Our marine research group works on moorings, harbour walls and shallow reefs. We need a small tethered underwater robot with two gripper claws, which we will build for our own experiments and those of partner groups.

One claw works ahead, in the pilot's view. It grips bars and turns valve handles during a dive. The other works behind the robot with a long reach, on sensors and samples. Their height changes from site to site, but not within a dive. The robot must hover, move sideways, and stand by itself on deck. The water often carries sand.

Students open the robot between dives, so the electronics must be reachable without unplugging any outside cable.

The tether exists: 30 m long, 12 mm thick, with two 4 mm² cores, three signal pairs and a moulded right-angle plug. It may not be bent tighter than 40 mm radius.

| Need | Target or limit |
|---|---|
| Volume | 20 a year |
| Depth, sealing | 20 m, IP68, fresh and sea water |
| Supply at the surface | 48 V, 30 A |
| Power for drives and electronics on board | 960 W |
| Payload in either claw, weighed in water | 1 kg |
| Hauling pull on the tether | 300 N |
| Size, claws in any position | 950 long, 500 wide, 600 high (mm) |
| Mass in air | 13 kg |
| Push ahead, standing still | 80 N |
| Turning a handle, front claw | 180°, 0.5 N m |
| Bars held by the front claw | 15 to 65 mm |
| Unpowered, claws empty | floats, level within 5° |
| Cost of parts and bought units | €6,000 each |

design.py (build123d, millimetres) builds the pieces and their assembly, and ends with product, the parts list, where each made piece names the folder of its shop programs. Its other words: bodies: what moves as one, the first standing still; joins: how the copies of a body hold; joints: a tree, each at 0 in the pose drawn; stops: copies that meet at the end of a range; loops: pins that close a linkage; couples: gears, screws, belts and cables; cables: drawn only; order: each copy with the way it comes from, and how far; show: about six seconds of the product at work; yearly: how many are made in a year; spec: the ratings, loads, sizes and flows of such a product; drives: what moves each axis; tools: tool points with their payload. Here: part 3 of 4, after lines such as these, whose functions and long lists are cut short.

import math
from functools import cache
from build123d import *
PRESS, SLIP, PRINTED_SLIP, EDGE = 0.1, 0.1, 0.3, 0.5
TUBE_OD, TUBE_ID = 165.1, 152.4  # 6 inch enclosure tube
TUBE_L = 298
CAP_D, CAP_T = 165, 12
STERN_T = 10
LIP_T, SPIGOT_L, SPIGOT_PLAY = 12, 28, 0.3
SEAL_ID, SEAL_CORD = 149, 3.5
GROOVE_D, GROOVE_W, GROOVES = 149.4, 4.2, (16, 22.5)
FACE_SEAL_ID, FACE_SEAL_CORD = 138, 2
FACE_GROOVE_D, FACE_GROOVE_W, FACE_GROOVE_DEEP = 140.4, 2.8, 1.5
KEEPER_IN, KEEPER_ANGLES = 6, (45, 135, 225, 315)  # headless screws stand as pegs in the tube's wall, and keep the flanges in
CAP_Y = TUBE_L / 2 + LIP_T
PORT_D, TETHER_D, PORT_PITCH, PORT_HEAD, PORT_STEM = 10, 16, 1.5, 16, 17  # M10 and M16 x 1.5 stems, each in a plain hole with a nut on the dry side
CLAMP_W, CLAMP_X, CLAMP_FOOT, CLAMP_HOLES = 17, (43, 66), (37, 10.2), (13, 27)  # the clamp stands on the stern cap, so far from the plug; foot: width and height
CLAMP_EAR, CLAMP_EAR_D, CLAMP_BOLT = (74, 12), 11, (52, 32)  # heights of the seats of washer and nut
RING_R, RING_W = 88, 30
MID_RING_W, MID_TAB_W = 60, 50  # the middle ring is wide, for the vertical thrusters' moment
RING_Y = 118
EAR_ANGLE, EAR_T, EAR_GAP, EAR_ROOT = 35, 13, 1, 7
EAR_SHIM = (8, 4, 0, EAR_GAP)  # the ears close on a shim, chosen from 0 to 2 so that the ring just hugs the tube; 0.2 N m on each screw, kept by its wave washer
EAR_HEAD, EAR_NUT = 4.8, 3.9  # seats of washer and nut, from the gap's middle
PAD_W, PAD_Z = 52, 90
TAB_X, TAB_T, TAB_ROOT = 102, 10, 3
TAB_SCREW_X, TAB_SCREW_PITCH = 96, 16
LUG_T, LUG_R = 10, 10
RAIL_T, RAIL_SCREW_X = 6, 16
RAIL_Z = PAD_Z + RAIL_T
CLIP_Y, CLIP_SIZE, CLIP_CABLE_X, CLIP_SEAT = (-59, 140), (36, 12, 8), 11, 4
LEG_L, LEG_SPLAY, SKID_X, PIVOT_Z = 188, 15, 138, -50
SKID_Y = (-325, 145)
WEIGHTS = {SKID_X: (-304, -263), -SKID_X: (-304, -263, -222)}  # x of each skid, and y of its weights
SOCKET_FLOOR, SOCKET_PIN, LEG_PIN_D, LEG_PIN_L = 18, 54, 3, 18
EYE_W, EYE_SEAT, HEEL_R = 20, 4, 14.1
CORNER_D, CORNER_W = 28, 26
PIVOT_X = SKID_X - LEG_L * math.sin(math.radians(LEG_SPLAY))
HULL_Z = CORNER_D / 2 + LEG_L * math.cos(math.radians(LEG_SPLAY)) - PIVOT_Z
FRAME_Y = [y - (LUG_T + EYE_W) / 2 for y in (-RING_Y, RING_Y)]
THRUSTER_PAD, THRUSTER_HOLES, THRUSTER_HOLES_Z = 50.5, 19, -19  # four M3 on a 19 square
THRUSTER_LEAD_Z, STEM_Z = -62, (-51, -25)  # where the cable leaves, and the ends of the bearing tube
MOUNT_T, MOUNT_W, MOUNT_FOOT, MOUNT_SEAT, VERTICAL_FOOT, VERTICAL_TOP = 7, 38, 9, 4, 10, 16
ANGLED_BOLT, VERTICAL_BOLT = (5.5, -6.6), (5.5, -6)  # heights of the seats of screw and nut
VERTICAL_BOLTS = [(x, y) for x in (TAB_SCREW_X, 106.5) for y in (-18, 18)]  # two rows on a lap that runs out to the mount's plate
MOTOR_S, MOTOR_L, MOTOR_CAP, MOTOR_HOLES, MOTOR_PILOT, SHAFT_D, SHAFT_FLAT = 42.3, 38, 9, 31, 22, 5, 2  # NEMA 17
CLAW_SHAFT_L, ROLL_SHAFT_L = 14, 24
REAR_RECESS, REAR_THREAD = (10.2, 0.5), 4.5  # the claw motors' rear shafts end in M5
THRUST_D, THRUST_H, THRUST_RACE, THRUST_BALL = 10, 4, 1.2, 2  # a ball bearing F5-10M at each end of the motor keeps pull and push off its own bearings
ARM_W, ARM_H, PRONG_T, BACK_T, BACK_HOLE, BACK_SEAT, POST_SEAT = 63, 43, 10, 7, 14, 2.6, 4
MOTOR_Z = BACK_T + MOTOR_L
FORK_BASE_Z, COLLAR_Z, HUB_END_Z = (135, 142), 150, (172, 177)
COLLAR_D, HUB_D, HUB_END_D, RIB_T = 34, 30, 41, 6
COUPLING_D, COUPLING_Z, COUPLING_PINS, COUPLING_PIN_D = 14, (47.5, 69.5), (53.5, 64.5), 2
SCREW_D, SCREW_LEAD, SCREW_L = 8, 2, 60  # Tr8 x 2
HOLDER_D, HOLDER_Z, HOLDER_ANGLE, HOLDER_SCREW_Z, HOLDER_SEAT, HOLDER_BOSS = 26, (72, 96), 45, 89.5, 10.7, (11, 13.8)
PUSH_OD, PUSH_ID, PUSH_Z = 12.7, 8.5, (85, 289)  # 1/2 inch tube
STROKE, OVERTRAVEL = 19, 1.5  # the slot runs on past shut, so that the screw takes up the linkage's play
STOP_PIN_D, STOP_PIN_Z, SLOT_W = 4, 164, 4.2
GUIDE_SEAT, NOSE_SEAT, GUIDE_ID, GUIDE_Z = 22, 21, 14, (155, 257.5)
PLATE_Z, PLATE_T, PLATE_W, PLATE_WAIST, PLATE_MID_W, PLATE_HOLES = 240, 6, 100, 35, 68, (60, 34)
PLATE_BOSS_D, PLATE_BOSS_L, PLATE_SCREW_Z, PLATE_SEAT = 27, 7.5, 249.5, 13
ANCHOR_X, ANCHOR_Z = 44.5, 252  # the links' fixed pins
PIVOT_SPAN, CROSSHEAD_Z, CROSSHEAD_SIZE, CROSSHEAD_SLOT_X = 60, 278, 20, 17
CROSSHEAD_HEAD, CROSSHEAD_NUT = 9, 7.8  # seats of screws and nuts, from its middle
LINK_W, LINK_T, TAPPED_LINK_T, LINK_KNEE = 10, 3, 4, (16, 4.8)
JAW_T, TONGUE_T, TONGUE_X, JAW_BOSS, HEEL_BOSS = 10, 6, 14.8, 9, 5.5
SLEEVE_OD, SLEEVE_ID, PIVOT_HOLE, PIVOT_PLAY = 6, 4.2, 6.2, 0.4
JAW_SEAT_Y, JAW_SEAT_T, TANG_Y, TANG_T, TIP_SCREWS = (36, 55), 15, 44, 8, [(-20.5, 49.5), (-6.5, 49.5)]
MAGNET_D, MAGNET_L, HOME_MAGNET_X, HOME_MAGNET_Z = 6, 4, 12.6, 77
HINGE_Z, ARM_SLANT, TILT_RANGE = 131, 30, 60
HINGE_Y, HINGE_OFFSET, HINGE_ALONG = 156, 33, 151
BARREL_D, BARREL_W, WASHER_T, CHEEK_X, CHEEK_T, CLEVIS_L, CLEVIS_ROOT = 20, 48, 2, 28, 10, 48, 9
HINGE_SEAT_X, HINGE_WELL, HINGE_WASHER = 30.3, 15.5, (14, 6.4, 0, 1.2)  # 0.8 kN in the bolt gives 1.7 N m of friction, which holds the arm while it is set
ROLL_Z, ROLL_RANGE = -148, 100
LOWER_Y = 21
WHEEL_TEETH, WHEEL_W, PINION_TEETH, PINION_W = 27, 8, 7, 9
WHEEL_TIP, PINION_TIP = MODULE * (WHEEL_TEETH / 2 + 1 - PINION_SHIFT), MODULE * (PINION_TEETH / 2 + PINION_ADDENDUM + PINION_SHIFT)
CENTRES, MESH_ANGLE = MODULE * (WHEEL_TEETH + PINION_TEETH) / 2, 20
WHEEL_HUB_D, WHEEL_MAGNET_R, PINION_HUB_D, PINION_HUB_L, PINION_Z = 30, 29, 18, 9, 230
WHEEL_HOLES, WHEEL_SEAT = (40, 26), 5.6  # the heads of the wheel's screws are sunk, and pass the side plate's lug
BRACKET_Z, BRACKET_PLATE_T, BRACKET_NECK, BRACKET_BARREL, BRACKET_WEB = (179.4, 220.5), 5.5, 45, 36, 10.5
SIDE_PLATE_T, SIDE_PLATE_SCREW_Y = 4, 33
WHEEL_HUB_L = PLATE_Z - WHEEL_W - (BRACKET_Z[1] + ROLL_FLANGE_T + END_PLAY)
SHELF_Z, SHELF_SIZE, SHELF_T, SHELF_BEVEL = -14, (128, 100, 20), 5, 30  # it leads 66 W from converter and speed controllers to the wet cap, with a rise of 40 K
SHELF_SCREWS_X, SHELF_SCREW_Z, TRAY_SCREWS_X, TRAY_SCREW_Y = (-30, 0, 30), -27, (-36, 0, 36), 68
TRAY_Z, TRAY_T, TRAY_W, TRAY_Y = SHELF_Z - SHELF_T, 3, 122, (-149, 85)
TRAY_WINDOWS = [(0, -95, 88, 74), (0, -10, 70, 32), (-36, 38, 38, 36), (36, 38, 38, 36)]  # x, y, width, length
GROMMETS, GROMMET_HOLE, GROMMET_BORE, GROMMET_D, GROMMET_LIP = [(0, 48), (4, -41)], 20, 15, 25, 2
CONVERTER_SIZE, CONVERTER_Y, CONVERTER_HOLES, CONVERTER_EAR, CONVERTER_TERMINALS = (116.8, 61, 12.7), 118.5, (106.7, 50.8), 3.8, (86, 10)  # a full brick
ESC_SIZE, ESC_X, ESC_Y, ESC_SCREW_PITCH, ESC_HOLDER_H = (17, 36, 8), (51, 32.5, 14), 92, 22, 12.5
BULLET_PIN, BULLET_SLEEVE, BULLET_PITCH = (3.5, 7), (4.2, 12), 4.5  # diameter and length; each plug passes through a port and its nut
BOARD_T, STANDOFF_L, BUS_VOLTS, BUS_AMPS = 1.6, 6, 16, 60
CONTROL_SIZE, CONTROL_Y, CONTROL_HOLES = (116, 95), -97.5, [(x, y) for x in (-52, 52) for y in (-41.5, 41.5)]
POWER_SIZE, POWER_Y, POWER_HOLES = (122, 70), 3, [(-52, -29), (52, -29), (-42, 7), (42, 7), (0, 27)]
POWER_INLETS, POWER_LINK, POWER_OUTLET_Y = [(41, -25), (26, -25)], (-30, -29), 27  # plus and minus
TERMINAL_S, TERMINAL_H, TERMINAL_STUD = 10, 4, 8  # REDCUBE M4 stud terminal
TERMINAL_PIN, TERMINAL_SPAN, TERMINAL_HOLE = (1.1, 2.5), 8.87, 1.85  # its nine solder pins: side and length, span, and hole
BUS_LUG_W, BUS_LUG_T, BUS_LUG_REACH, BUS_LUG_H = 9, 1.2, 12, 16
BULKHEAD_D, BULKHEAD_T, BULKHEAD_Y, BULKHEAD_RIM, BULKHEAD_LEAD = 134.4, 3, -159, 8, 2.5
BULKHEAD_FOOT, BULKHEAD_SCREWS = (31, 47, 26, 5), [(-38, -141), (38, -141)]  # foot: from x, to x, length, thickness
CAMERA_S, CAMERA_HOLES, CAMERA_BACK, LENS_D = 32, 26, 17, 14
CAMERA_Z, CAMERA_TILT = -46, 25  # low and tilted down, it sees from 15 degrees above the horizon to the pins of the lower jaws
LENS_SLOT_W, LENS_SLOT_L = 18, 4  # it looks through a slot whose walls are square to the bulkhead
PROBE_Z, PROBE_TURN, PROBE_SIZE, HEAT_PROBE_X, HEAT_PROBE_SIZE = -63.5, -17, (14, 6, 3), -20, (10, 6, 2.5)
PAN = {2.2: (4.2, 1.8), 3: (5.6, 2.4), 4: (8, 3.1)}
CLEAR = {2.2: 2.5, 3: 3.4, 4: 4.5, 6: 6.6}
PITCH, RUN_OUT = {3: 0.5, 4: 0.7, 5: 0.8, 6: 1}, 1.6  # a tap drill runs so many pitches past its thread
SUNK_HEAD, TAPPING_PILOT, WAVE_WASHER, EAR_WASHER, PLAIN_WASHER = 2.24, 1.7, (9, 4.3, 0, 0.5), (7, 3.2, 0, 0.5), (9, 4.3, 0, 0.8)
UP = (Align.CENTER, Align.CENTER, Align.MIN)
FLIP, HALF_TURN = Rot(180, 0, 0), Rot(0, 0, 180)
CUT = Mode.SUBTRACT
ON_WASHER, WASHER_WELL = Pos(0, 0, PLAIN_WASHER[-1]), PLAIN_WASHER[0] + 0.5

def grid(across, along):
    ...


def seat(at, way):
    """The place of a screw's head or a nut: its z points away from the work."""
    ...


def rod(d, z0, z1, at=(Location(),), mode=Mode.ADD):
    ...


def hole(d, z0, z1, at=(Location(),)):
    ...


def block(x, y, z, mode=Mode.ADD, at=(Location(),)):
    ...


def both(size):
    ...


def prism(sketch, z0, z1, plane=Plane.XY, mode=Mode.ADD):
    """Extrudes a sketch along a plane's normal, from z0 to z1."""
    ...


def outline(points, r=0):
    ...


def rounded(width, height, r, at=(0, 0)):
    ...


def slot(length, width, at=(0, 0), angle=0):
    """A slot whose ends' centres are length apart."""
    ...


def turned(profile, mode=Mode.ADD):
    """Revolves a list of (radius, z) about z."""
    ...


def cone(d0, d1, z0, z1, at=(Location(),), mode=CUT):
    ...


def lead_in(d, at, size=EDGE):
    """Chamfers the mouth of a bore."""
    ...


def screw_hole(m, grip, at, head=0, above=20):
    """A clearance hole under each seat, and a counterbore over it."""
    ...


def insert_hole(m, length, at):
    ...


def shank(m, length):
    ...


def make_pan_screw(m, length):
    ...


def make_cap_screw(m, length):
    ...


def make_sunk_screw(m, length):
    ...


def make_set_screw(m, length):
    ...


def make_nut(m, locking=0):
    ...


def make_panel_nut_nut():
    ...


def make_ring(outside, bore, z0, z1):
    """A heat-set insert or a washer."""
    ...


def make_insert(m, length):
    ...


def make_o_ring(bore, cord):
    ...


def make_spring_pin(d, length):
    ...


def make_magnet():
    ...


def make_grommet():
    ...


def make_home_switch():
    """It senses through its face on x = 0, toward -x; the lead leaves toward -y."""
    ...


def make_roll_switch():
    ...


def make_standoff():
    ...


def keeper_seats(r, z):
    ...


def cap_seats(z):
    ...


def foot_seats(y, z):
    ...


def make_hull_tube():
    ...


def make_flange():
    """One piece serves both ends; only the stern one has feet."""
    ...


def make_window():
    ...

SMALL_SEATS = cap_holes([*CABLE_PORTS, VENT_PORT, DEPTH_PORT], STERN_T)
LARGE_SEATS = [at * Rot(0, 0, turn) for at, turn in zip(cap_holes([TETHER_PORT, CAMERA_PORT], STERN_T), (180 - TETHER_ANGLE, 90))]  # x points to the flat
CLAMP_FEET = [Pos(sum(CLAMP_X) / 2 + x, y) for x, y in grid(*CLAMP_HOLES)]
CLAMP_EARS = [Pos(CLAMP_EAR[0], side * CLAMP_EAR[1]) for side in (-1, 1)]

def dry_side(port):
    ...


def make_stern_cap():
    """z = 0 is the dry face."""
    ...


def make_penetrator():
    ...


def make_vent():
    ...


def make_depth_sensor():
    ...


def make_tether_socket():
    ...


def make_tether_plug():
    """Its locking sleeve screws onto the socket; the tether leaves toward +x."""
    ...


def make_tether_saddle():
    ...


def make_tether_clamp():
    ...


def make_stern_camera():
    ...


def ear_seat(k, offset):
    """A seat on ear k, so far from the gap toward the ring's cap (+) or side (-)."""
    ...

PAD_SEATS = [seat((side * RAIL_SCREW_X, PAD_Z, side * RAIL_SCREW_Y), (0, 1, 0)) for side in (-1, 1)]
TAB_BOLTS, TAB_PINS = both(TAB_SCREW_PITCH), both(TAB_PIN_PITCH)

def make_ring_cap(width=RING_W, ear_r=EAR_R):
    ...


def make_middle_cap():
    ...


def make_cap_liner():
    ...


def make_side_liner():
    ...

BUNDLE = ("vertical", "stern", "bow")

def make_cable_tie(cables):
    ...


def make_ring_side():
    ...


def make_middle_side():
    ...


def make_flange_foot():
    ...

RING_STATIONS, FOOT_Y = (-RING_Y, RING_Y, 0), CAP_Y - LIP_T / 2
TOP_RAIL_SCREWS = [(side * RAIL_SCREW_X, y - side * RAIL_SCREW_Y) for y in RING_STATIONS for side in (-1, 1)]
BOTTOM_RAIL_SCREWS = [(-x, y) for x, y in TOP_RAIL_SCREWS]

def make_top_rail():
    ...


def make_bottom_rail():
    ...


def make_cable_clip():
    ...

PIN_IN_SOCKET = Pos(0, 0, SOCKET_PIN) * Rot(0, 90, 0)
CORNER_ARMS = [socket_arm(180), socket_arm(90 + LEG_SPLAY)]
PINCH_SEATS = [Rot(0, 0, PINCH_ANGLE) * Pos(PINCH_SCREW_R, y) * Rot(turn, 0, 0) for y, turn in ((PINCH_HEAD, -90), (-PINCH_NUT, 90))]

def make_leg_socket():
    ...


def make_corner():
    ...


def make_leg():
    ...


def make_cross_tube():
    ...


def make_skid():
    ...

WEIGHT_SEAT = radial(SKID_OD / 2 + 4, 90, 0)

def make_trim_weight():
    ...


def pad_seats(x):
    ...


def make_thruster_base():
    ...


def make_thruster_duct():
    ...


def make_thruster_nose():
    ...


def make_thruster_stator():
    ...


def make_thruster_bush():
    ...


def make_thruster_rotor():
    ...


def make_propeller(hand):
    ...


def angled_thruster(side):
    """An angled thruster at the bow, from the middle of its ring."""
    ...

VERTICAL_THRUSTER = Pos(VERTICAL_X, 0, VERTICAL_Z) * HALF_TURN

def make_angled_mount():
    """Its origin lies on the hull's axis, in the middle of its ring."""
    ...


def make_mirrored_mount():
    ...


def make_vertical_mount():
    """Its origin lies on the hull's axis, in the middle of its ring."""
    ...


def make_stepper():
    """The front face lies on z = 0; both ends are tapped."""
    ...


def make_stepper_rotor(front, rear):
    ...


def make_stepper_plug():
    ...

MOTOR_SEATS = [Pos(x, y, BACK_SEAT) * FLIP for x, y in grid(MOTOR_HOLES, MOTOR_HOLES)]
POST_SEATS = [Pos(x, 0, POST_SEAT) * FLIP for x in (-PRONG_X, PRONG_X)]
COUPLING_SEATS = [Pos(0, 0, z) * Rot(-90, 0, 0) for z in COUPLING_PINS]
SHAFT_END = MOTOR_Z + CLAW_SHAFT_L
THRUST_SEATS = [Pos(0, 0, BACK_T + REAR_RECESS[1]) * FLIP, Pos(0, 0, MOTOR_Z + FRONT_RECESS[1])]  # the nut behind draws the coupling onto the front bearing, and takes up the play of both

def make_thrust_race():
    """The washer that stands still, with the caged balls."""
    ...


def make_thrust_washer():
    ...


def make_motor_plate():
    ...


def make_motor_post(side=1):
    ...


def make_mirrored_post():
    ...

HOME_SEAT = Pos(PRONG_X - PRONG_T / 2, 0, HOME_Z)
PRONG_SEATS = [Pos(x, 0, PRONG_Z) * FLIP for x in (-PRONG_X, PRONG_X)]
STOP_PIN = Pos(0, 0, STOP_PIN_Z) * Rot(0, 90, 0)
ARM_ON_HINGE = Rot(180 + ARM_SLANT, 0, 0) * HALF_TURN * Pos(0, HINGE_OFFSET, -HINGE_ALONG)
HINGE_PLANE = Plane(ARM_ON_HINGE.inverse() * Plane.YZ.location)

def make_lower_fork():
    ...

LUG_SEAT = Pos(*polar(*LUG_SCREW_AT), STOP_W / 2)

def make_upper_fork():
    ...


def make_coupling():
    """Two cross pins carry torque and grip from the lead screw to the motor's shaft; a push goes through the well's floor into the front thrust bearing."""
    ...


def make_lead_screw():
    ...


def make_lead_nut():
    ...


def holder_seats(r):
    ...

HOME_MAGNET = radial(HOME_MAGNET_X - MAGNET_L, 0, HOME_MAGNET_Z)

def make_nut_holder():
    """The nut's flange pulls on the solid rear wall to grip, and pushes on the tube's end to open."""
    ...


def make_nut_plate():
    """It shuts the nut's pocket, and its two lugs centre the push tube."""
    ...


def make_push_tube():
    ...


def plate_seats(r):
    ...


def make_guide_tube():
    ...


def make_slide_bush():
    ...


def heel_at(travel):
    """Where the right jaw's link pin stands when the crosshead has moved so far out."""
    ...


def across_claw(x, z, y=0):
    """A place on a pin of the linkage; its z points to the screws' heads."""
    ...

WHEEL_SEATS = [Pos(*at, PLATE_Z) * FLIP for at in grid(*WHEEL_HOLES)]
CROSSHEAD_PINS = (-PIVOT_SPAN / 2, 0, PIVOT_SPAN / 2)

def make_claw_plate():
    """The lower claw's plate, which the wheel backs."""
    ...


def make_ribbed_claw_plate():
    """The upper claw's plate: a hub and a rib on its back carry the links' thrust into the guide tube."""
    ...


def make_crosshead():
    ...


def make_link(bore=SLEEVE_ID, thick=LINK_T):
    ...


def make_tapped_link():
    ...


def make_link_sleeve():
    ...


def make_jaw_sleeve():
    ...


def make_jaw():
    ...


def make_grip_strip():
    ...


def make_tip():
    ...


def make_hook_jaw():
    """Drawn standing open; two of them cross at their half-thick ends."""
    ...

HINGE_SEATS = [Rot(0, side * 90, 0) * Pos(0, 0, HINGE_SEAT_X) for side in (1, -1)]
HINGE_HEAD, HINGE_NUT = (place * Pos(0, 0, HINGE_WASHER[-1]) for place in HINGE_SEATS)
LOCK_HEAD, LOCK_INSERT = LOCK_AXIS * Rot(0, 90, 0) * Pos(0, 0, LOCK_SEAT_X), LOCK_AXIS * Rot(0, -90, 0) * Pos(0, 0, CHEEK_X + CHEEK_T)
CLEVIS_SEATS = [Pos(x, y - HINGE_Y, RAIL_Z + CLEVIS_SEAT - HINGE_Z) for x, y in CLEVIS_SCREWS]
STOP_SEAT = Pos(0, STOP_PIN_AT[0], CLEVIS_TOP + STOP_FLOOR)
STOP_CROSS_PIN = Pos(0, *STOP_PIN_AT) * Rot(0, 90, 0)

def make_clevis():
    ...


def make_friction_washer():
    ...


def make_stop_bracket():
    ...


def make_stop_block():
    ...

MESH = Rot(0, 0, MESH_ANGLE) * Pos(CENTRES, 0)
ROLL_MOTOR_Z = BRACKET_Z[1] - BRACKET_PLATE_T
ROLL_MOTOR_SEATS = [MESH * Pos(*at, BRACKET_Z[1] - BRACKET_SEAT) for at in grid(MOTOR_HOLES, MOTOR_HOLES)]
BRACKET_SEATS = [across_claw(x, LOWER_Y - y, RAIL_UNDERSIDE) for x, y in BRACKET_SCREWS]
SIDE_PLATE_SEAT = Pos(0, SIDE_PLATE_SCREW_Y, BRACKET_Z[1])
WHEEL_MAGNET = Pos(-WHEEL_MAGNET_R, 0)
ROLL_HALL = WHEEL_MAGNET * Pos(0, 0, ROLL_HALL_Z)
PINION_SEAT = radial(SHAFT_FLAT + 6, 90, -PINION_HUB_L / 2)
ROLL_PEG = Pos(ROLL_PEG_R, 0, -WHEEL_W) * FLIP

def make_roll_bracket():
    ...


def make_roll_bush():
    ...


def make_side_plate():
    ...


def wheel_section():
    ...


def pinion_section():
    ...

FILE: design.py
@cache
def make_wheel():
    """z = 0 lies on the claw plate; the hub points to -z."""
    with BuildPart() as wheel:
        prism(wheel_section(), -WHEEL_W, 0)
        rod(WHEEL_HUB_D, -WHEEL_W, -WHEEL_W - WHEEL_HUB_L)
        hole(GUIDE_SEAT, 0, -WHEEL_W - WHEEL_HUB_L)
        lead_in(GUIDE_SEAT, [Pos(0, 0, -WHEEL_W - WHEEL_HUB_L) * FLIP])
        screw_hole(3, WHEEL_SEAT, [Pos(*at, -WHEEL_SEAT) * FLIP for at in grid(*WHEEL_HOLES)], PAN[3][0] + 0.5)
        insert_hole(4, 6, [ROLL_PEG])
        hole(MAGNET_D + SLIP, 0, -MAGNET_L - SLIP, [WHEEL_MAGNET])  # the claw plate shuts the magnet in
        cone(MAGNET_D + SLIP, 0, 0, 0.3 * MAGNET_D, [WHEEL_MAGNET * Pos(0, 0, -MAGNET_L - SLIP) * FLIP])
    return wheel.part


@cache
def make_pinion():
    with BuildPart() as pinion:
        prism(pinion_section(), -EDGE, PINION_W)  # the cutter runs out into the hub
        add(make_ring(2 * PINION_TIP + 1, PINION_HUB_D, -EDGE, 0), mode=CUT)
        rod(PINION_HUB_D, -EDGE, -PINION_HUB_L)
        hole(SHAFT_D, -PINION_HUB_L, PINION_W)
        lead_in(SHAFT_D, [Pos(0, 0, -PINION_HUB_L) * FLIP])
        hole(3, 2, -SHAFT_FLAT - 6, [PINION_SEAT])
    return pinion.part


# ================================================================ Inside the hull, in the hull's coordinates
ESC_PLACES = [side * x for x in ESC_X for side in (1, -1)]
STANDOFFS = [(x, CONTROL_Y + y) for x, y in CONTROL_HOLES] + [(x, POWER_Y + y) for x, y in POWER_HOLES]
ESC_SCREWS = [(0, ESC_Y + y) for y in both(ESC_SCREW_PITCH)]
CONVERTER_SCREWS = [(x, CONVERTER_Y + y) for x, y in grid(*CONVERTER_HOLES)]
TRAY_SCREWS = [(x, TRAY_SCREW_Y) for x in TRAY_SCREWS_X]
SHELF = Pos(0, CAP_Y, SHELF_Z) * FLIP
SHELF_SEATS = [seat((x, SHELF_T, SHELF_Z - SHELF_SCREW_Z), (0, 1, 0)) for x in SHELF_SCREWS_X]
BULKHEAD = Pos(0, BULKHEAD_Y) * Rot(-90, 0, 0) * HALF_TURN
CAMERA = Pos(0, CAMERA_Z, BULKHEAD_T) * Rot(-CAMERA_TILT, 0, 0)
CAMERA_SEATS = [Pos(*at, CAMERA_BACK + BOARD_T) for at in grid(CAMERA_HOLES, CAMERA_HOLES)]
BOW_PROBE = Pos(0, BULKHEAD_Y + BULKHEAD_RIM + PROBE_SIZE[1], PROBE_Z - 1)
STERN_PROBE = Rot(0, -PROBE_TURN, 0) * Pos(0, CAP_Y, PROBE_Z) * Rot(90, 0, 0)
HEAT_PROBE = Pos(HEAT_PROBE_X, CONVERTER_Y - CONVERTER_SIZE[1] / 2, TRAY_Z - CONVERTER_SIZE[2] + HEAT_PROBE_SIZE[1] / 2 + 1) * Rot(90, 0, 0)
BULLET_SEATS = [seat((k * BULLET_PITCH, ESC_SIZE[1] / 2, ESC_SIZE[2] / 2), (0, 1, 0)) for k in (-1, 0, 1)]
TERMINAL_PINS = [Pos(x, y) for x in (0, *both(TERMINAL_SPAN)) for y in (0, *both(TERMINAL_SPAN))]


def on_shelf(places):
    """Places on the shelf's top, from their x and y in the hull."""
    return [SHELF.inverse() * Pos(*at, SHELF_Z) for at in places]


@cache
def make_heat_shelf():
    """An angle whose short leg lies on the stern cap; heat-conducting paste fills this joint and the converter's."""
    width, length, high = SHELF_SIZE
    low = width / 2 - high * math.tan(math.radians(SHELF_BEVEL))
    with BuildPart() as shelf:
        prism(outline([(-width / 2, 0), (width / 2, 0), (low, high), (-low, high)]), -length, 0, Plane.XZ)
        block(both(width), (SHELF_T, length), (SHELF_T, high), CUT)
        screw_hole(4, SHELF_T, SHELF_SEATS)
        hole(4, 0, -SHELF_T, on_shelf(TRAY_SCREWS))
        hole(3, 0, -SHELF_T, on_shelf(CONVERTER_SCREWS + ESC_SCREWS))
    return shelf.part


def tray_shape():
    with BuildSketch() as shape:
        add(rounded(TRAY_W, TRAY_Y[1] - TRAY_Y[0], 4, (0, sum(TRAY_Y) / 2)))
        for x, y, width, length in TRAY_WINDOWS:
            add(rounded(width, length, 5, (x, y)), mode=CUT)
        with Locations(*GROMMETS):
            Circle(GROMMET_HOLE / 2, mode=CUT)
    return shape.sketch


@cache
def make_tray():
    with BuildPart() as tray:
        prism(tray_shape(), TRAY_Z - TRAY_T, TRAY_Z)
        screw_hole(4, TRAY_T, [Pos(*at, TRAY_Z) for at in TRAY_SCREWS])
        hole(3, TRAY_Z - TRAY_T, TRAY_Z, [Pos(*at) for at in (*STANDOFFS, *BULKHEAD_SCREWS)])
    return tray.part


@cache
def make_converter():
    """Its baseplate lies on z = 0, and its terminals hang below."""
    (width, length, high), (terminals, drop) = CONVERTER_SIZE, CONVERTER_TERMINALS
    ears = [Pos(*at, -CONVERTER_EAR) for at in grid(*CONVERTER_HOLES)]
    with BuildPart() as converter:
        prism(rounded(width, length, 2), -high, 0)
        block(both(11), both(11), (-high, 0), CUT, ears)
        prism(rounded(terminals, length, 2), -high - drop, -high)
        hole(CLEAR[3], 0, CONVERTER_EAR, ears)
    return converter.part


@cache
def make_esc():
    width, length, high = ESC_SIZE
    with BuildPart() as esc:
        block(both(width), both(length), (0, high))
        fillet(esc.edges().filter_by(Axis.Y), 1.5)
        hole(BULLET_PIN[0], 0, -BULLET_PIN[1] - 1, BULLET_SEATS)
    return esc.part


@cache
def make_bullet():
    with BuildPart() as plug:
        rod(BULLET_SLEEVE[0], 0, BULLET_SLEEVE[1])
        shank(*BULLET_PIN)
    return plug.part

@cache
def make_bus_terminal():
    with BuildPart() as terminal:
        block(both(TERMINAL_S), both(TERMINAL_S), (0, TERMINAL_H))
        block(both(TERMINAL_PIN[0]), both(TERMINAL_PIN[0]), (-TERMINAL_PIN[1], 0), at=TERMINAL_PINS)
        rod(4, TERMINAL_H, TERMINAL_H + TERMINAL_STUD)
        chamfer(terminal.edges().sort_by(Axis.Z)[-1], 0.4)
    return terminal.part


@cache
def make_bus_lug():
    with BuildPart() as lug:
        prism(slot(BUS_LUG_REACH, BUS_LUG_W, (0, BUS_LUG_REACH / 2), 90), 0, BUS_LUG_T)
        rod(BUS_LUG_W - 1, BUS_LUG_T, BUS_LUG_H, [Pos(0, BUS_LUG_REACH)])  # the barrel, with its wire
        hole(PLAIN_WASHER[1], 0, BUS_LUG_T)
    return lug.part


@cache
def make_esc_holder():
    width, length, high = ESC_SIZE
    with BuildPart() as holder:
        prism(rounded(TRAY_W, length + 5, 2), 0, ESC_HOLDER_H)
        for x in ESC_PLACES:
            block(both(width + PRINTED_SLIP), both(length + 0.4), (0, high + PRINTED_SLIP), CUT, [Pos(x, 0)])
            block(both(width - 3), both(2 * length), (0, high + PRINTED_SLIP), CUT, [Pos(x, 0)])
            prism(slot(18, 8, (x, 0), 90), high, ESC_HOLDER_H, mode=CUT)
        screw_hole(3, ESC_HOLDER_H, [Pos(0, y, ESC_HOLDER_H) for y in both(ESC_SCREW_PITCH)])
    return holder.part


@cache
def make_bulkhead():
    """It faces the window on z = 0; y is up."""
    (inner, outer, length, thick), under = BULKHEAD_FOOT, TRAY_Z - TRAY_T
    posts, r = [CAMERA * Pos(*at) for at in grid(CAMERA_HOLES, CAMERA_HOLES)], BULKHEAD_D / 2
    with BuildPart() as bulkhead:
        rod(BULKHEAD_D, 0, BULKHEAD_RIM)
        hole(BULKHEAD_D - 6, BULKHEAD_T, BULKHEAD_RIM)
        for side in (1, -1):
            block((side * inner, side * outer), (under - thick, under), (BULKHEAD_T, length))
            prism(outline([(under - thick, BULKHEAD_T), (under - thick, length), (under - 24, BULKHEAD_T)]), *sorted((side * outer, side * (outer - 3))), Plane.YZ)
        block(both(PROBE_SIZE[0] + 2), (-r, PROBE_Z - 1), (BULKHEAD_T, BULKHEAD_RIM + 2 * PROBE_SIZE[1] - 2))
        rod(6, -8, CAMERA_BACK, posts)
        turned([(0, 0), (r - BULKHEAD_LEAD, 0), (r, BULKHEAD_LEAD), (r, length), (0, length)], Mode.INTERSECT)
        hole(TAPPING_PILOT, -BOARD_T, -8, [CAMERA * place for place in CAMERA_SEATS])
        prism(slot(LENS_SLOT_L, LENS_SLOT_W, (0, CAMERA_Z - LENS_SLOT_L / 2), 90), 0, BULKHEAD_T, mode=CUT)
        screw_hole(3, thick, [across_claw(x, y - BULKHEAD_Y, under) for x, y in BULKHEAD_SCREWS])
    return bulkhead.part


@cache
def make_camera():
    """The lens's front lies on z = 0, and looks toward -z."""
    with BuildPart() as camera:
        prism(rounded(CAMERA_S, CAMERA_S, 2), CAMERA_BACK, CAMERA_BACK + BOARD_T)
        block(both(17), both(17), (CAMERA_BACK - 7, CAMERA_BACK))
        rod(LENS_D, 0, CAMERA_BACK)
        hole(9, 0, 0.7)
        screw_hole(2.2, BOARD_T, CAMERA_SEATS)
    return camera.part


@cache
def make_probe(size):
    with BuildPart() as probe:
        Box(*size, align=UP)
    return probe.part


def board(size, holes):
    with BuildPart() as pcb:
        block(both(size[0]), both(size[1]), (0, BOARD_T))
        hole(3.2, 0, BOARD_T, [Pos(*at) for at in holes])
    return pcb.part


def make_control_board():
    return board(CONTROL_SIZE, CONTROL_HOLES)


def make_power_board():
    with BuildPart() as pcb:
        add(board(POWER_SIZE, POWER_HOLES))
        hole(TERMINAL_HOLE, 0, BOARD_T, [Pos(*at) * pin for at in POWER_INLETS for pin in TERMINAL_PINS])
    return pcb.part


# ================================================================ Places
HULL = Pos(0, 0, HULL_Z)
SIDES = (Location(), Rot(0, 180, 0))
TURNS = (Location(), HALF_TURN)


def station(y):
    """A plane across the hull: x to the right, y up, z toward the bow."""
    return HULL * Pos(0, y, 0) * Rot(90, 0, 0)


def on_tray(at, above=0):
    return HULL * Pos(*at, TRAY_Z + above)


ENDS = [station(-TUBE_L / 2), station(TUBE_L / 2) * SIDES[1]]
RINGS = [station(y) for y in RING_STATIONS]
STERN = ENDS[1] * Pos(0, 0, LIP_T)
PORTS, SOCKETS = ([STERN * s for s in seats] for seats in (SMALL_SEATS, LARGE_SEATS))
TETHER = SOCKETS[0]
SADDLE_SEATS = [TETHER * foot * Pos(0, 0, CLAMP_FOOT[1]) for foot in CLAMP_FEET]
CLAMP_SEATS = [TETHER * ear * Pos(0, 0, CLAMP_BOLT[0]) for ear in CLAMP_EARS]
TERMINALS = [on_tray((x, POWER_Y + y), STANDOFF_L + BOARD_T) for x, y in POWER_INLETS]
STRIPS = [RINGS[0], *(RINGS[2] * Pos(0, 0, z) for z in both(MID_RING_W - RING_W)), RINGS[1]]  # the feet fix the stern ring's caps, so these have no liner and stand 1 clear of the tube
TOP_RAIL, BOTTOM_RAIL = HULL * Pos(0, 0, PAD_Z), HULL * Pos(0, 0, -RAIL_Z)
CLIPS = [BOTTOM_RAIL * Pos(0, y) * FLIP for y in CLIP_Y]
LEG_SOCKETS = [station(y) * side * Pos(PIVOT_X, PIVOT_Z) for y in FRAME_Y for side in SIDES]
CORNERS = [station(y) * side * Pos(SKID_X, CORNER_D / 2 - HULL_Z) for y in FRAME_Y for side in SIDES]
PIVOTS = [(x, y) for y in FRAME_Y for x in (PIVOT_X, -PIVOT_X)]
TRIM = [station(y) * Pos(x, CORNER_D / 2 - HULL_Z) for x, stations in WEIGHTS.items() for y in stations]
MOUNTS = [(HULL * turn * Pos(0, -RING_Y), side) for side in (1, -1) for turn in TURNS]
UPRIGHTS = [HULL * turn for turn in TURNS]
THRUSTERS = [place * angled_thruster(side) for place, side in MOUNTS] + [place * VERTICAL_THRUSTER for place in UPRIGHTS]
THRUSTER_NAMES = ["bow right", "stern left", "bow left", "stern right", "vertical right", "vertical left"]
HANDS = [1, 1, -1, -1, 1, -1]
TAB_HEADS = [place * Pos(side * TAB_SCREW_X, y, ANGLED_BOLT[0]) for place, side in MOUNTS for y in TAB_BOLTS]
LAP_SEATS = [place * Pos(*at, VERTICAL_BOLT[0]) for place in UPRIGHTS for at in VERTICAL_BOLTS]
TAB_NUTS = [place * Pos(0, 0, nut - head) * FLIP for places, (head, nut) in ((TAB_HEADS, ANGLED_BOLT), (LAP_SEATS, VERTICAL_BOLT)) for place in places]
TAB_DOWELS = [place * Pos(side * TAB_SCREW_X, y, (MOUNT_FOOT - TAB_T) / 2) for place, side in MOUNTS for y in TAB_PINS]

HINGE = HULL * Pos(0, HINGE_Y, HINGE_Z)
UPPER, LOWER = HINGE * ARM_ON_HINGE, station(LOWER_Y) * Pos(0, ROLL_Z)
CLAWS, TRAVELS = [UPPER, LOWER], [0, STROKE]
DRIVES = [UPPER, LOWER * HALF_TURN]
SLIDERS = [drive * Pos(0, 0, travel) for drive, travel in zip(DRIVES, TRAVELS)]
CROSSHEADS = [claw * Pos(0, 0, CROSSHEAD_Z + travel) for claw, travel in zip(CLAWS, TRAVELS)]
JAWS = [crosshead * turn * Pos(PIVOT_SPAN / 2, 0) * Rot(90, 0, 0) for crosshead in CROSSHEADS for turn in TURNS]
LINK_PIVOTS = [claw * across_claw(side * x, z) for claw, travel in zip(CLAWS, TRAVELS) for side in (1, -1) for x, z in ((ANCHOR_X, ANCHOR_Z), heel_at(travel))]
SLEEVE_END = (TONGUE_T + PIVOT_PLAY) / 2
TIP_PINS = [CROSSHEADS[0] * across_claw(side * (PIVOT_SPAN / 2 + x), y) for side in (1, -1) for x, y in TIP_SCREWS]
MOTORS = [drive * Pos(0, 0, MOTOR_Z) for drive in DRIVES]
ROLL_MOTOR = LOWER * MESH * Pos(0, 0, ROLL_MOTOR_Z) * Rot(0, 0, 90)
PINION_TURN = Rot(0, 0, 180 - ((MESH_ANGLE // (360 / WHEEL_TEETH) + 0.5) * 360 / WHEEL_TEETH - MESH_ANGLE) * WHEEL_TEETH / PINION_TEETH)
PINION = LOWER * MESH * Pos(0, 0, PINION_Z) * PINION_TURN


def links(y):
    return [claw * turn * Plane(origin=(ANCHOR_X, side * y, ANCHOR_Z), x_dir=(heel_at(travel)[0] - ANCHOR_X, 0, heel_at(travel)[1] - ANCHOR_Z), z_dir=(0, 1, 0)).location
            for claw, travel in zip(CLAWS, TRAVELS) for side, turn in zip((1, -1), TURNS)]


if __name__ == "__main__":
    assembly = Compound(children=[
        station(0) * make_hull_tube(),  # Hull tube-1
        *[end * make_flange() for end in ENDS],  # Flange
        *[end * Pos(0, 0, -z) * make_o_ring(SEAL_ID, SEAL_CORD) for end in ENDS for z in GROOVES],  # Radial O-ring
        *[end * Pos(0, 0, LIP_T - FACE_GROOVE_DEEP / 2) * make_o_ring(FACE_SEAL_ID, FACE_SEAL_CORD) for end in ENDS],  # Face O-ring
        *[end * s * make_set_screw(3, 8) for end in ENDS for s in keeper_seats(TUBE_OD / 2, -KEEPER_IN)],  # Flange screw
        ENDS[0] * Pos(0, 0, LIP_T) * make_window(),  # Window-1
        STERN * make_stern_cap(),  # Stern cap-1
        *[ENDS[0] * s * make_ring(*WAVE_WASHER) for s in cap_seats(LIP_T + CAP_T)],  # Window washer
        *[ENDS[0] * s * make_pan_screw(4, 20) for s in cap_seats(LIP_T + CAP_T + WAVE_WASHER[-1])],  # Cap screw
        *[ENDS[1] * s * make_pan_screw(4, 16) for s in cap_seats(LIP_T + STERN_T)],  # Stern cap screw
        *[place * make_penetrator() for place in PORTS[:-2]],  # Penetrator
        PORTS[-2] * make_vent(),  # Vent plug-1
        PORTS[-1] * make_depth_sensor(),  # Depth sensor-1
        TETHER * make_tether_socket(),  # Tether socket-1
        TETHER * make_tether_plug(),  # Tether plug-1
        SOCKETS[1] * make_stern_camera(),  # Stern camera-1
        *[place * Pos(0, 0, 0.575) * make_o_ring(PORT_D + 1.5, 1.5) for place in PORTS],  # Port O-ring
        *[place * Pos(0, 0, 0.575) * make_o_ring(TETHER_D + 1.5, 1.5) for place in SOCKETS],  # Socket O-ring
        *[STERN * dry_side(s) * make_nut(PORT_D) for s in SMALL_SEATS],  # Port nut
        *[STERN * dry_side(s) * make_panel_nut_nut() for s in LARGE_SEATS],  # Socket nut
        TETHER * make_tether_saddle(),  # Tether saddle-1
        TETHER * make_tether_clamp(),  # Tether clamp-1
        *[place * make_ring(*PLAIN_WASHER) for place in SADDLE_SEATS + CLAMP_SEATS],  # Tether washer
        *[place * ON_WASHER * make_cap_screw(4, 16) for place in SADDLE_SEATS],  # Saddle screw
        *[place * ON_WASHER * make_cap_screw(4, 25) for place in CLAMP_SEATS],  # Tether clamp screw
        *[TETHER * ear * Pos(0, 0, CLAMP_BOLT[1]) * Rot(180, 0, 30) * make_nut(4) for ear in CLAMP_EARS],  # Tether clamp nut

        HULL * SHELF * make_heat_shelf(),  # Heat shelf-1
        *[HULL * SHELF * s * make_cap_screw(4, 10) for s in SHELF_SEATS],  # Shelf screw
        on_tray((0, CONVERTER_Y)) * make_converter(),  # Converter-1
        *[on_tray(at, -CONVERTER_EAR) * FLIP * make_pan_screw(3, 8) for at in CONVERTER_SCREWS],  # Converter screw
        HULL * HEAT_PROBE * make_probe(HEAT_PROBE_SIZE),  # Heat probe-1
        HULL * make_tray(),  # Tray-1
        *[on_tray(at) * make_grommet() for at in GROMMETS],  # Grommet
        *[on_tray(at, -TRAY_T) * FLIP * make_cap_screw(4, 8) for at in TRAY_SCREWS],  # Tray screw
        *[on_tray((x, ESC_Y), SHELF_T) * make_esc() for x in ESC_PLACES],  # Speed controller
        *[on_tray((x, ESC_Y), SHELF_T) * s * make_bullet() for x in ESC_PLACES for s in BULLET_SEATS],  # Phase plug
        on_tray((0, ESC_Y), SHELF_T) * make_esc_holder(),  # Controller holder-1
        *[on_tray(at, SHELF_T + ESC_HOLDER_H) * make_pan_screw(3, 16) for at in ESC_SCREWS],  # Holder screw
        *[on_tray(at) * make_standoff() for at in STANDOFFS],  # Standoff
        on_tray((0, CONTROL_Y), STANDOFF_L) * make_control_board(),  # Control board-1
        on_tray((0, POWER_Y), STANDOFF_L) * make_power_board(),  # Power board-1
        *[place * make_bus_terminal() for place in TERMINALS],  # Bus terminal
        *[place * Pos(0, 0, TERMINAL_H) * make_bus_lug() for place in TERMINALS],  # Bus lug
        *[place * Pos(0, 0, TERMINAL_H + BUS_LUG_T) * make_nut(4, 5) for place in TERMINALS],  # Bus nut
        *[on_tray(at, STANDOFF_L + BOARD_T) * make_pan_screw(3, 5) for at in STANDOFFS],  # Board screw
        HULL * BULKHEAD * make_bulkhead(),  # Bulkhead-1
        *[on_tray(at, -TRAY_T - BULKHEAD_FOOT[-1]) * FLIP * make_pan_screw(3, 8) for at in BULKHEAD_SCREWS],  # Bulkhead screw
        HULL * BULKHEAD * CAMERA * make_camera(),  # Camera-1
        *[HULL * BULKHEAD * CAMERA * s * make_pan_screw(2.2, 6.5) for s in CAMERA_SEATS],  # Camera screw
        *[HULL * place * make_probe(PROBE_SIZE) for place in (BOW_PROBE, STERN_PROBE)],  # Leak probe

        *[ring * turn * make_ring_cap() for ring in RINGS[:2] for turn in TURNS],  # Ring cap
        *[ring * side * make_ring_side() for ring in RINGS[:2] for side in SIDES],  # Ring side
        *[RINGS[2] * turn * make_middle_cap() for turn in TURNS],  # Middle cap
        *[RINGS[2] * side * make_middle_side() for side in SIDES],  # Middle side
        *[strip * Rot(0, 0, turn) * make_cap_liner() for strip in STRIPS[:-1] for turn in (90, 270)],  # Cap liner
        *[strip * side * make_side_liner() for strip in STRIPS for side in SIDES],  # Side liner
        *[ring * ear_seat(k, -EAR_GAP / 2) * FLIP * make_ring(*EAR_SHIM) for ring in RINGS for k in range(4)],  # Ear shim
        *[ring * ear_seat(k, EAR_HEAD) * make_ring(*EAR_WASHER) for ring in RINGS for k in range(4)],  # Ear washer
        *[ring * ear_seat(k, EAR_HEAD + EAR_WASHER[-1]) * make_cap_screw(3, 14) for ring in RINGS for k in range(4)],  # Ear screw
        *[ring * ear_seat(k, -EAR_NUT) * make_nut(3) for ring in RINGS for k in range(4)],  # Ear nut
        *[ring * turn * s * make_insert(4, 6) for ring in RINGS for turn in TURNS for s in PAD_SEATS],  # Pad insert
        TOP_RAIL * make_top_rail(),  # Top rail-1
        *[TOP_RAIL * Pos(*at, RAIL_T) * make_pan_screw(4, 12) for at in TOP_RAIL_SCREWS],  # Top rail screw
        BOTTOM_RAIL * make_bottom_rail(),  # Bottom rail-1
        *[BOTTOM_RAIL * Pos(*at) * FLIP * make_sunk_screw(4, 12) for at in BOTTOM_RAIL_SCREWS],  # Bottom rail screw
        *[station(FOOT_Y) * turn * make_flange_foot() for turn in TURNS],  # Flange foot
        *[station(FOOT_Y) * s * make_sunk_screw(4, 20) for s in foot_seats(RAIL_Z, 0)],  # Foot screw
        *[clip * make_cable_clip() for clip in CLIPS],  # Cable clip
        *[clip * Pos(0, 0, CLIP_SEAT) * make_cap_screw(4, 10) for clip in CLIPS],  # Clip screw

        *[place * make_leg_socket() for place in LEG_SOCKETS],  # Leg socket
        *[place * make_corner() for place in CORNERS],  # Corner fitting
        *[place * CORNER_ARMS[1] * make_leg() for place in CORNERS],  # Leg
        *[place * CORNER_ARMS[0] * make_cross_tube() for place in CORNERS[::2]],  # Cross tube
        *[place * CORNER_ARMS[0] * PIN_IN_SOCKET * make_spring_pin(LEG_PIN_D, LEG_PIN_L) for place in CORNERS],  # Cross tube pin
        *[place * CORNER_ARMS[1] * Pos(0, 0, z) * PIN_IN_SOCKET * make_spring_pin(LEG_PIN_D, LEG_PIN_L) for place in CORNERS for z in (0, LEG_L - 2 * SOCKET_PIN)],  # Leg pin
        *[station(y - EYE_SEAT) * Pos(x, PIVOT_Z) * make_cap_screw(4, 30) for x, y in PIVOTS],  # Leg bolt
        *[station(y + EYE_W / 2 + LUG_T) * Pos(x, PIVOT_Z) * FLIP * make_nut(4, 5) for x, y in PIVOTS],  # Leg nut
        *[station(SKID_Y[1]) * Pos(x, CORNER_D / 2 - HULL_Z) * make_skid() for x in (SKID_X, -SKID_X)],  # Skid
        *[place * PINCH_SEATS[0] * make_cap_screw(3, 8) for place in CORNERS],  # Pinch screw
        *[place * PINCH_SEATS[1] * make_nut(3) for place in CORNERS],  # Pinch nut
        *[place * make_trim_weight() for place in TRIM],  # Trim weight
        *[place * WEIGHT_SEAT * make_set_screw(4, 4) for place in TRIM],  # Weight screw

        *[place * make_angled_mount() for place, side in MOUNTS[:2]],  # Angled mount
        *[place * make_mirrored_mount() for place, side in MOUNTS[2:]],  # Mirrored mount
        *[place * make_vertical_mount() for place in UPRIGHTS],  # Vertical mount
        *[place * make_cap_screw(4, 16) for place in TAB_HEADS],  # Mount screw
        *[place * make_ring(*PLAIN_WASHER) for place in LAP_SEATS],  # Mount washer
        *[place * ON_WASHER * make_cap_screw(4, 16) for place in LAP_SEATS],  # Vertical mount screw
        *[place * make_nut(4) for place in TAB_NUTS],  # Mount nut
        *[place * make_spring_pin(LEG_PIN_D, LEG_PIN_L) for place in TAB_DOWELS],  # Mount pin
        *[place * make_thruster_duct() for place in THRUSTERS],  # Thruster duct
        *[place * make_thruster_base() for place in THRUSTERS],  # Thruster base
        *[place * make_thruster_nose() for place in THRUSTERS],  # Thruster nose cone
        *[place * make_thruster_stator() for place in THRUSTERS],  # Thruster stator
        *[place * end * make_thruster_bush() for place in THRUSTERS for end in (Pos(0, 0, STEM_Z[1]), Pos(0, 0, STEM_Z[0]) * FLIP)],  # Thruster bush
        *[place * make_thruster_rotor() for place in THRUSTERS],  # Thruster rotor
        *[place * make_ring(12, 6, STEM_Z[0] - 6.1, STEM_Z[0] - 1.1) for place in THRUSTERS],  # Thruster collar
        *[place * make_propeller(1) for place, hand in zip(THRUSTERS, HANDS) if hand > 0],  # Right propeller
        *[place * make_propeller(-1) for place, hand in zip(THRUSTERS, HANDS) if hand < 0],  # Left propeller
        *[place * s * make_cap_screw(3, 10) for place in THRUSTERS for s in pad_seats(THRUSTER_PAD + MOUNT_SEAT)],  # Thruster screw
        *[RINGS[1] * side * make_cable_tie(BUNDLE) for side in SIDES],  # Stern cable tie
        *[RINGS[2] * side * make_cable_tie(BUNDLE[-1:]) for side in SIDES],  # Middle cable tie

        HINGE * make_clevis(),  # Clevis-1
        *[HINGE * s * make_pan_screw(4, 10) for s in CLEVIS_SEATS],  # Clevis screw
        HINGE * make_stop_bracket(),  # Stop bracket-1
        HINGE * STOP_SEAT * make_sunk_screw(4, 14),  # Stop screw-1
        HINGE * make_stop_block(),  # Stop block-1
        HINGE * STOP_CROSS_PIN * make_spring_pin(LEG_PIN_D, 28),  # Stop block pin-1
        *[HINGE * Pos(x, 0) * Rot(0, 90, 0) * make_friction_washer() for x in both(BARREL_W + WASHER_T)],  # Friction washer
        *[HINGE * s * make_ring(*HINGE_WASHER) for s in HINGE_SEATS],  # Hinge washer
        HINGE * HINGE_HEAD * make_cap_screw(6, 70),  # Hinge bolt-1
        HINGE * HINGE_NUT * make_nut(6, 7),  # Hinge nut-1
        HINGE * LOCK_INSERT * make_insert(6, 8),  # Lock insert-1
        HINGE * LOCK_HEAD * make_cap_screw(6, 70),  # Lock screw-1

        DRIVES[0] * make_upper_fork(),  # Upper fork-1
        DRIVES[1] * make_lower_fork(),  # Lower fork-1
        DRIVES[0] * HINGE_PLANE.location * LUG_SEAT * make_pan_screw(2.2, 6.5),  # Lug screw-1
        *[drive * s * make_insert(4, 8) for drive in DRIVES for s in PRONG_SEATS],  # Prong insert
        *[drive * make_motor_post() for drive in DRIVES],  # Motor post
        *[drive * make_mirrored_post() for drive in DRIVES],  # Mirrored post
        *[drive * make_motor_plate() for drive in DRIVES],  # Motor plate
        *[drive * s * make_cap_screw(4, 55) for drive in DRIVES for s in POST_SEATS],  # Post screw
        *[drive * s * make_pan_screw(3, 10) for drive in DRIVES for s in MOTOR_SEATS],  # Claw motor screw
        *[motor * make_stepper() for motor in MOTORS],  # Claw motor
        *[motor * make_stepper_rotor(CLAW_SHAFT_L, BACK_T) for motor in MOTORS],  # Claw motor rotor
        *[motor * make_stepper_plug() for motor in MOTORS],  # Claw motor plug
        *[drive * s * make_thrust_race() for drive in DRIVES for s in THRUST_SEATS],  # Thrust race
        *[drive * s * make_thrust_washer() for drive in DRIVES for s in THRUST_SEATS],  # Thrust washer
        *[drive * THRUST_SEATS[0] * Pos(0, 0, THRUST_H) * make_nut(5) for drive in DRIVES],  # Thrust nut
        *[drive * make_coupling() for drive in DRIVES],  # Coupling
        *[drive * s * make_spring_pin(COUPLING_PIN_D, COUPLING_D) for drive in DRIVES for s in COUPLING_SEATS],  # Coupling pin
        *[drive * Pos(0, 0, SHAFT_END) * make_lead_screw() for drive in DRIVES],  # Lead screw
        *[slider * Pos(0, 0, PUSH_Z[0]) * make_lead_nut() for slider in SLIDERS],  # Lead nut
        *[slider * make_nut_holder() for slider in SLIDERS],  # Nut holder
        *[slider * make_nut_plate() for slider in SLIDERS],  # Nut plate
        *[slider * make_push_tube() for slider in SLIDERS],  # Push tube
        *[slider * s * make_insert(4, 4) for slider in SLIDERS for s in holder_seats(HOLDER_SEAT)],  # Holder insert
        *[slider * s * make_pan_screw(4, 6) for slider in SLIDERS for s in holder_seats(HOLDER_SEAT)],  # Push tube screw
        *[slider * HOME_MAGNET * make_magnet() for slider in SLIDERS],  # Home magnet
        *[drive * HOME_SEAT * make_home_switch() for drive in DRIVES],  # Home switch
        *[drive * make_guide_tube() for drive in DRIVES],  # Guide tube
        *[drive * end * make_slide_bush() for drive in DRIVES for end in (Pos(0, 0, FORK_BASE_Z[0]) * FLIP, Pos(0, 0, GUIDE_Z[1]))],  # Slide bush
        *[drive * STOP_PIN * make_spring_pin(STOP_PIN_D, HUB_D) for drive in DRIVES],  # Guide pin
        UPPER * make_ribbed_claw_plate(),  # Ribbed claw plate-1
        LOWER * make_claw_plate(),  # Claw plate-1
        *[claw * s * make_sunk_screw(3, 6) for claw in CLAWS for s in plate_seats(PLATE_SEAT)],  # Claw plate screw
        *[place * make_crosshead() for place in CROSSHEADS],  # Crosshead

        *[place * across_claw(x, 0, CROSSHEAD_HEAD) * make_pan_screw(4, 20) for place in CROSSHEADS for x in CROSSHEAD_PINS],  # Crosshead screw
        *[place * across_claw(x, 0, -CROSSHEAD_NUT) * FLIP * make_nut(4) for place in CROSSHEADS for x in CROSSHEAD_PINS],  # Crosshead nut
        *[place * make_jaw_sleeve() for place in JAWS],  # Jaw sleeve
        *[place * make_jaw() for place in JAWS[:2]],  # Jaw
        *[place * make_tip() for place in JAWS[:2]],  # Jaw tip
        *[place * make_grip_strip() for place in JAWS[:2]],  # Grip strip
        *[place * Pos(0, 0, JAW_SEAT_T / 2) * make_pan_screw(4, 20) for place in TIP_PINS],  # Tip screw
        *[place * Pos(0, 0, -JAW_SEAT_T / 2) * FLIP * make_nut(4, 5) for place in TIP_PINS],  # Tip nut
        *[place * make_hook_jaw() for place in JAWS[2:]],  # Hook jaw
        *[place * make_link() for place in links(SLEEVE_END + LINK_T / 2)],  # Link
        *[place * make_tapped_link() for place in links(-SLEEVE_END - TAPPED_LINK_T / 2)],  # Tapped link
        *[place * make_link_sleeve() for place in LINK_PIVOTS],  # Link sleeve
        *[place * Pos(0, 0, SLEEVE_END + LINK_T) * make_pan_screw(4, 14) for place in LINK_PIVOTS],  # Link screw

        LOWER * make_roll_bracket(),  # Roll bracket-1
        *[LOWER * s * make_insert(4, 6) for s in BRACKET_SEATS],  # Bracket insert
        *[LOWER * s * Pos(0, 0, RAIL_T) * make_sunk_screw(4, 12) for s in BRACKET_SEATS],  # Bracket screw
        *[LOWER * end * make_roll_bush() for end in (Pos(0, 0, BRACKET_Z[0]) * FLIP, Pos(0, 0, BRACKET_Z[1]))],  # Roll bush
        LOWER * make_side_plate(),  # Side plate-1
        LOWER * SIDE_PLATE_SEAT * make_insert(3, 4),  # Side plate insert-1
        LOWER * SIDE_PLATE_SEAT * Pos(0, 0, SIDE_PLATE_T) * make_pan_screw(3, 8),  # Side plate screw-1
        LOWER * ROLL_HALL * make_roll_switch(),  # Roll home switch-1
        ROLL_MOTOR * make_stepper(),  # Roll motor-1
        PINION * Pos(0, 0, ROLL_MOTOR_Z - PINION_Z) * make_stepper_rotor(ROLL_SHAFT_L, 0),  # Roll motor rotor-1
        ROLL_MOTOR * make_stepper_plug(),  # Roll motor plug-1
        *[LOWER * s * make_pan_screw(3, 8) for s in ROLL_MOTOR_SEATS],  # Roll motor screw
        PINION * make_pinion(),  # Pinion-1
        PINION * PINION_SEAT * make_set_screw(3, 6),  # Pinion screw-1
        LOWER * Pos(0, 0, PLATE_Z) * make_wheel(),  # Wheel-1
        LOWER * WHEEL_MAGNET * Pos(0, 0, PLATE_Z - MAGNET_L) * make_magnet(),  # Wheel magnet-1
        LOWER * Pos(0, 0, PLATE_Z) * ROLL_PEG * make_insert(4, 6),  # Peg insert-1
        LOWER * Pos(0, 0, PLATE_Z) * ROLL_PEG * make_cap_screw(4, 6),  # Wheel peg-1
        *[LOWER * s * make_insert(3, 4) for s in WHEEL_SEATS],  # Wheel insert
        *[LOWER * s * Pos(0, 0, WHEEL_SEAT) * make_pan_screw(3, 10) for s in WHEEL_SEATS],  # Wheel screw
    ])


# ================================================================ Pieces
BLACK, DARK, GREY, STONE, PALE, LILAC, CREAM = (f"#{c} plastic" for c in ("262626", "3a3a3a", "626262", "8f8b85", "a8a8a8", "b9bbd2", "d6ccc2"))
BLACK_ANODISED = "#262626 anodised aluminium"
ALUMINIUM, SHEET_ALUMINIUM, ACETAL, STAINLESS, RUBBER = "aluminium 6061-T6", "aluminium 5052-H32", "acetal (POM)", "stainless steel 316", "rubber EPDM"
THRUSTER = "flooded thruster T200, brushless outrunner motor, 16 V 390 W, 51 N, 0.5 N m, sensorless"
# The steppers run flooded, as the thrusters do: windings and plug are potted, rotor and bearings are stainless, and there is no shaft seal.
CLAW_MOTOR = "waterproof stepper motor NEMA 17, 42 x 38, double shaft 5, cross-drilled 2 in front and M5 behind, 0.4 N m, 1.5 A, potted, IP68"
PINION_MOTOR = "waterproof stepper motor NEMA 17, 42 x 38, D shaft 5, 0.4 N m, 1.5 A, potted, IP68"
LEAD_SCREW = "lead screw Tr8 x 2, 60 long, end cross-drilled 2, with flatted flange nut"
THRUST_BEARING = "thrust ball bearing F5-10M, 5 x 10 x 4, stainless, 0.8 kN"


def point(place, at=(0, 0, 0)):
    return [round(v, 4) for v in (place * Pos(*at)).position]


def way(place, along=(0, 0, 1)):
    return [round(v, 6) for v in (place * Pos(*along)).position - place.position]


def thread(m, pitch, place, depth, male=False):
    return {"male": male, "d": m, "pitch": pitch, "from": point(place), "to": point(place, (0, 0, -depth))}


def made(name, material, finish, threads=None):
    return {name: {"folder": name.lower().replace(" ", "_"), "material": material, "finish": finish, **({"threads": threads} if threads else {})}}


def printed(finish, *names):
    return {k: v for name in names for k, v in made(name, "PA12", finish).items()}


def stainless(size, *names):
    return {name: {"bought": size, "material": STAINLESS, "finish": "stainless steel"} for name in names}


def unit(bought, material, finish, grams, threads=None):
    return {"bought": bought, "material": material, "finish": finish, "grams": grams, **({"threads": threads} if threads else {})}


def spring_pin(d, length):
    return {**unit(f"slotted spring pin ISO 8752 {d} x {length}, stainless", "stainless spring steel 301", "stainless steel", round(0.0037 * d * d * length, 1)), "flexible": True}


def o_ring(bore, cord):
    return {"bought": f"ORING {bore:g}x{cord:g}", "material": "rubber NBR", "finish": "black rubber"}


PORT_THREAD = [thread(PORT_D, PORT_PITCH, Location(), PORT_STEM, True)]
LARGE_THREAD = thread(TETHER_D, PORT_PITCH, Location(), PORT_STEM, True)
MOTOR_THREADS = [thread(3, PITCH[3], place, 7) for x, y in grid(MOTOR_HOLES, MOTOR_HOLES) for place in (Pos(x, y), Pos(x, y, -MOTOR_L) * FLIP)]
PIECES = {
    **made("Hull tube", "acrylic", "clear"),
    **made("Flange", ALUMINIUM, "#7c7c7c anodised aluminium"),
    **made("Window", "acrylic", "clear"),
    **made("Stern cap", ALUMINIUM, BLACK_ANODISED),
    **made("Heat shelf", ALUMINIUM, "aluminium"),
    **made("Tray", SHEET_ALUMINIUM, BLACK_ANODISED),
    **made("Control board", "FR4", "green"),
    **made("Power board", "FR4", "green"),
    **{k: v for name in ("Top rail", "Bottom rail", "Leg", "Cross tube", "Skid", "Push tube") for k, v in made(name, ALUMINIUM, "#d2d4d8 anodised aluminium").items()},
    **made("Guide tube", ALUMINIUM, "#808080 anodised aluminium"),
    **made("Coupling", ALUMINIUM, "#1550c0 anodised aluminium"),
    **made("Trim weight", STAINLESS, "blackened steel"),
    **{k: v for name in ("Grip strip", "Cap liner", "Side liner") for k, v in made(name, RUBBER, "black rubber").items()},
    **made("Link", STAINLESS, "blackened steel"),
    **made("Tapped link", STAINLESS, "blackened steel"),
    **made("Link sleeve", STAINLESS, "stainless steel"),
    **made("Jaw sleeve", STAINLESS, "stainless steel"),
    **made("Slide bush", ACETAL, "white plastic"),
    **made("Roll bush", ACETAL, "white plastic"),
    **made("Pinion", ACETAL, CREAM),
    **printed(STONE, "Ring cap", "Ring side", "Flange foot"),
    **printed(BLACK, "Leg socket", "Corner fitting", "Motor plate", "Stop block", "Cable clip", "Controller holder", "Tether saddle", "Tether clamp"),
    **printed(DARK, "Middle cap", "Middle side", "Clevis", "Roll bracket", "Crosshead", "Jaw tip"),
    **printed(GREY, "Upper fork", "Lower fork", "Hook jaw", "Side plate", "Friction washer"),
    **printed("#767676 plastic", "Claw plate", "Ribbed claw plate", "Bulkhead"),
    **printed(PALE, "Motor post", "Mirrored post"),
    **printed(LILAC, "Angled mount", "Mirrored mount", "Vertical mount", "Stop bracket", "Nut holder", "Nut plate"),
    **printed(CREAM, "Jaw", "Wheel"),

    "Thruster duct": unit(THRUSTER, "PC", BLACK, 120, [thread(3, PITCH[3], s, 7) for s in pad_seats(THRUSTER_PAD)]),
    "Thruster base": unit(THRUSTER, "PC", BLACK, 26),
    "Thruster nose cone": unit(THRUSTER, "PC", BLACK, 20),
    "Thruster stator": unit(THRUSTER, "copper and steel in epoxy", "copper", 72),
    "Thruster bush": unit(THRUSTER, ACETAL, "white plastic", 0.5),
    "Thruster rotor": unit(THRUSTER, STAINLESS, "stainless steel", 86),
    "Thruster collar": unit(THRUSTER, STAINLESS, "stainless steel", 4),
    "Right propeller": unit(THRUSTER, "PC", "#2f9fd0 plastic", 15),
    "Left propeller": unit(THRUSTER, "PC", "#2f9fd0 plastic", 15),
    "Claw motor": unit(CLAW_MOTOR, "laminated steel in epoxy", "black paint", 220, MOTOR_THREADS),
    "Claw motor rotor": unit(CLAW_MOTOR, STAINLESS, "stainless steel", 65, [thread(5, PITCH[5], Pos(0, 0, REAR_THREAD - MOTOR_Z), REAR_THREAD, True)]),
    "Claw motor plug": unit(CLAW_MOTOR, "PA6", "white plastic", 2),
    "Roll motor": unit(PINION_MOTOR, "laminated steel in epoxy", "black paint", 220, MOTOR_THREADS),
    "Roll motor rotor": unit(PINION_MOTOR, STAINLESS, "stainless steel", 65),
    "Roll motor plug": unit(PINION_MOTOR, "PA6", "white plastic", 2),
    "Thrust race": unit(THRUST_BEARING, STAINLESS, "stainless steel", 0.8),
    "Thrust washer": unit(THRUST_BEARING, STAINLESS, "stainless steel", 0.5),
    "Lead screw": unit(LEAD_SCREW, STAINLESS, "stainless steel", 20, [thread(SCREW_D, SCREW_LEAD, FLIP, SCREW_L, True)]),
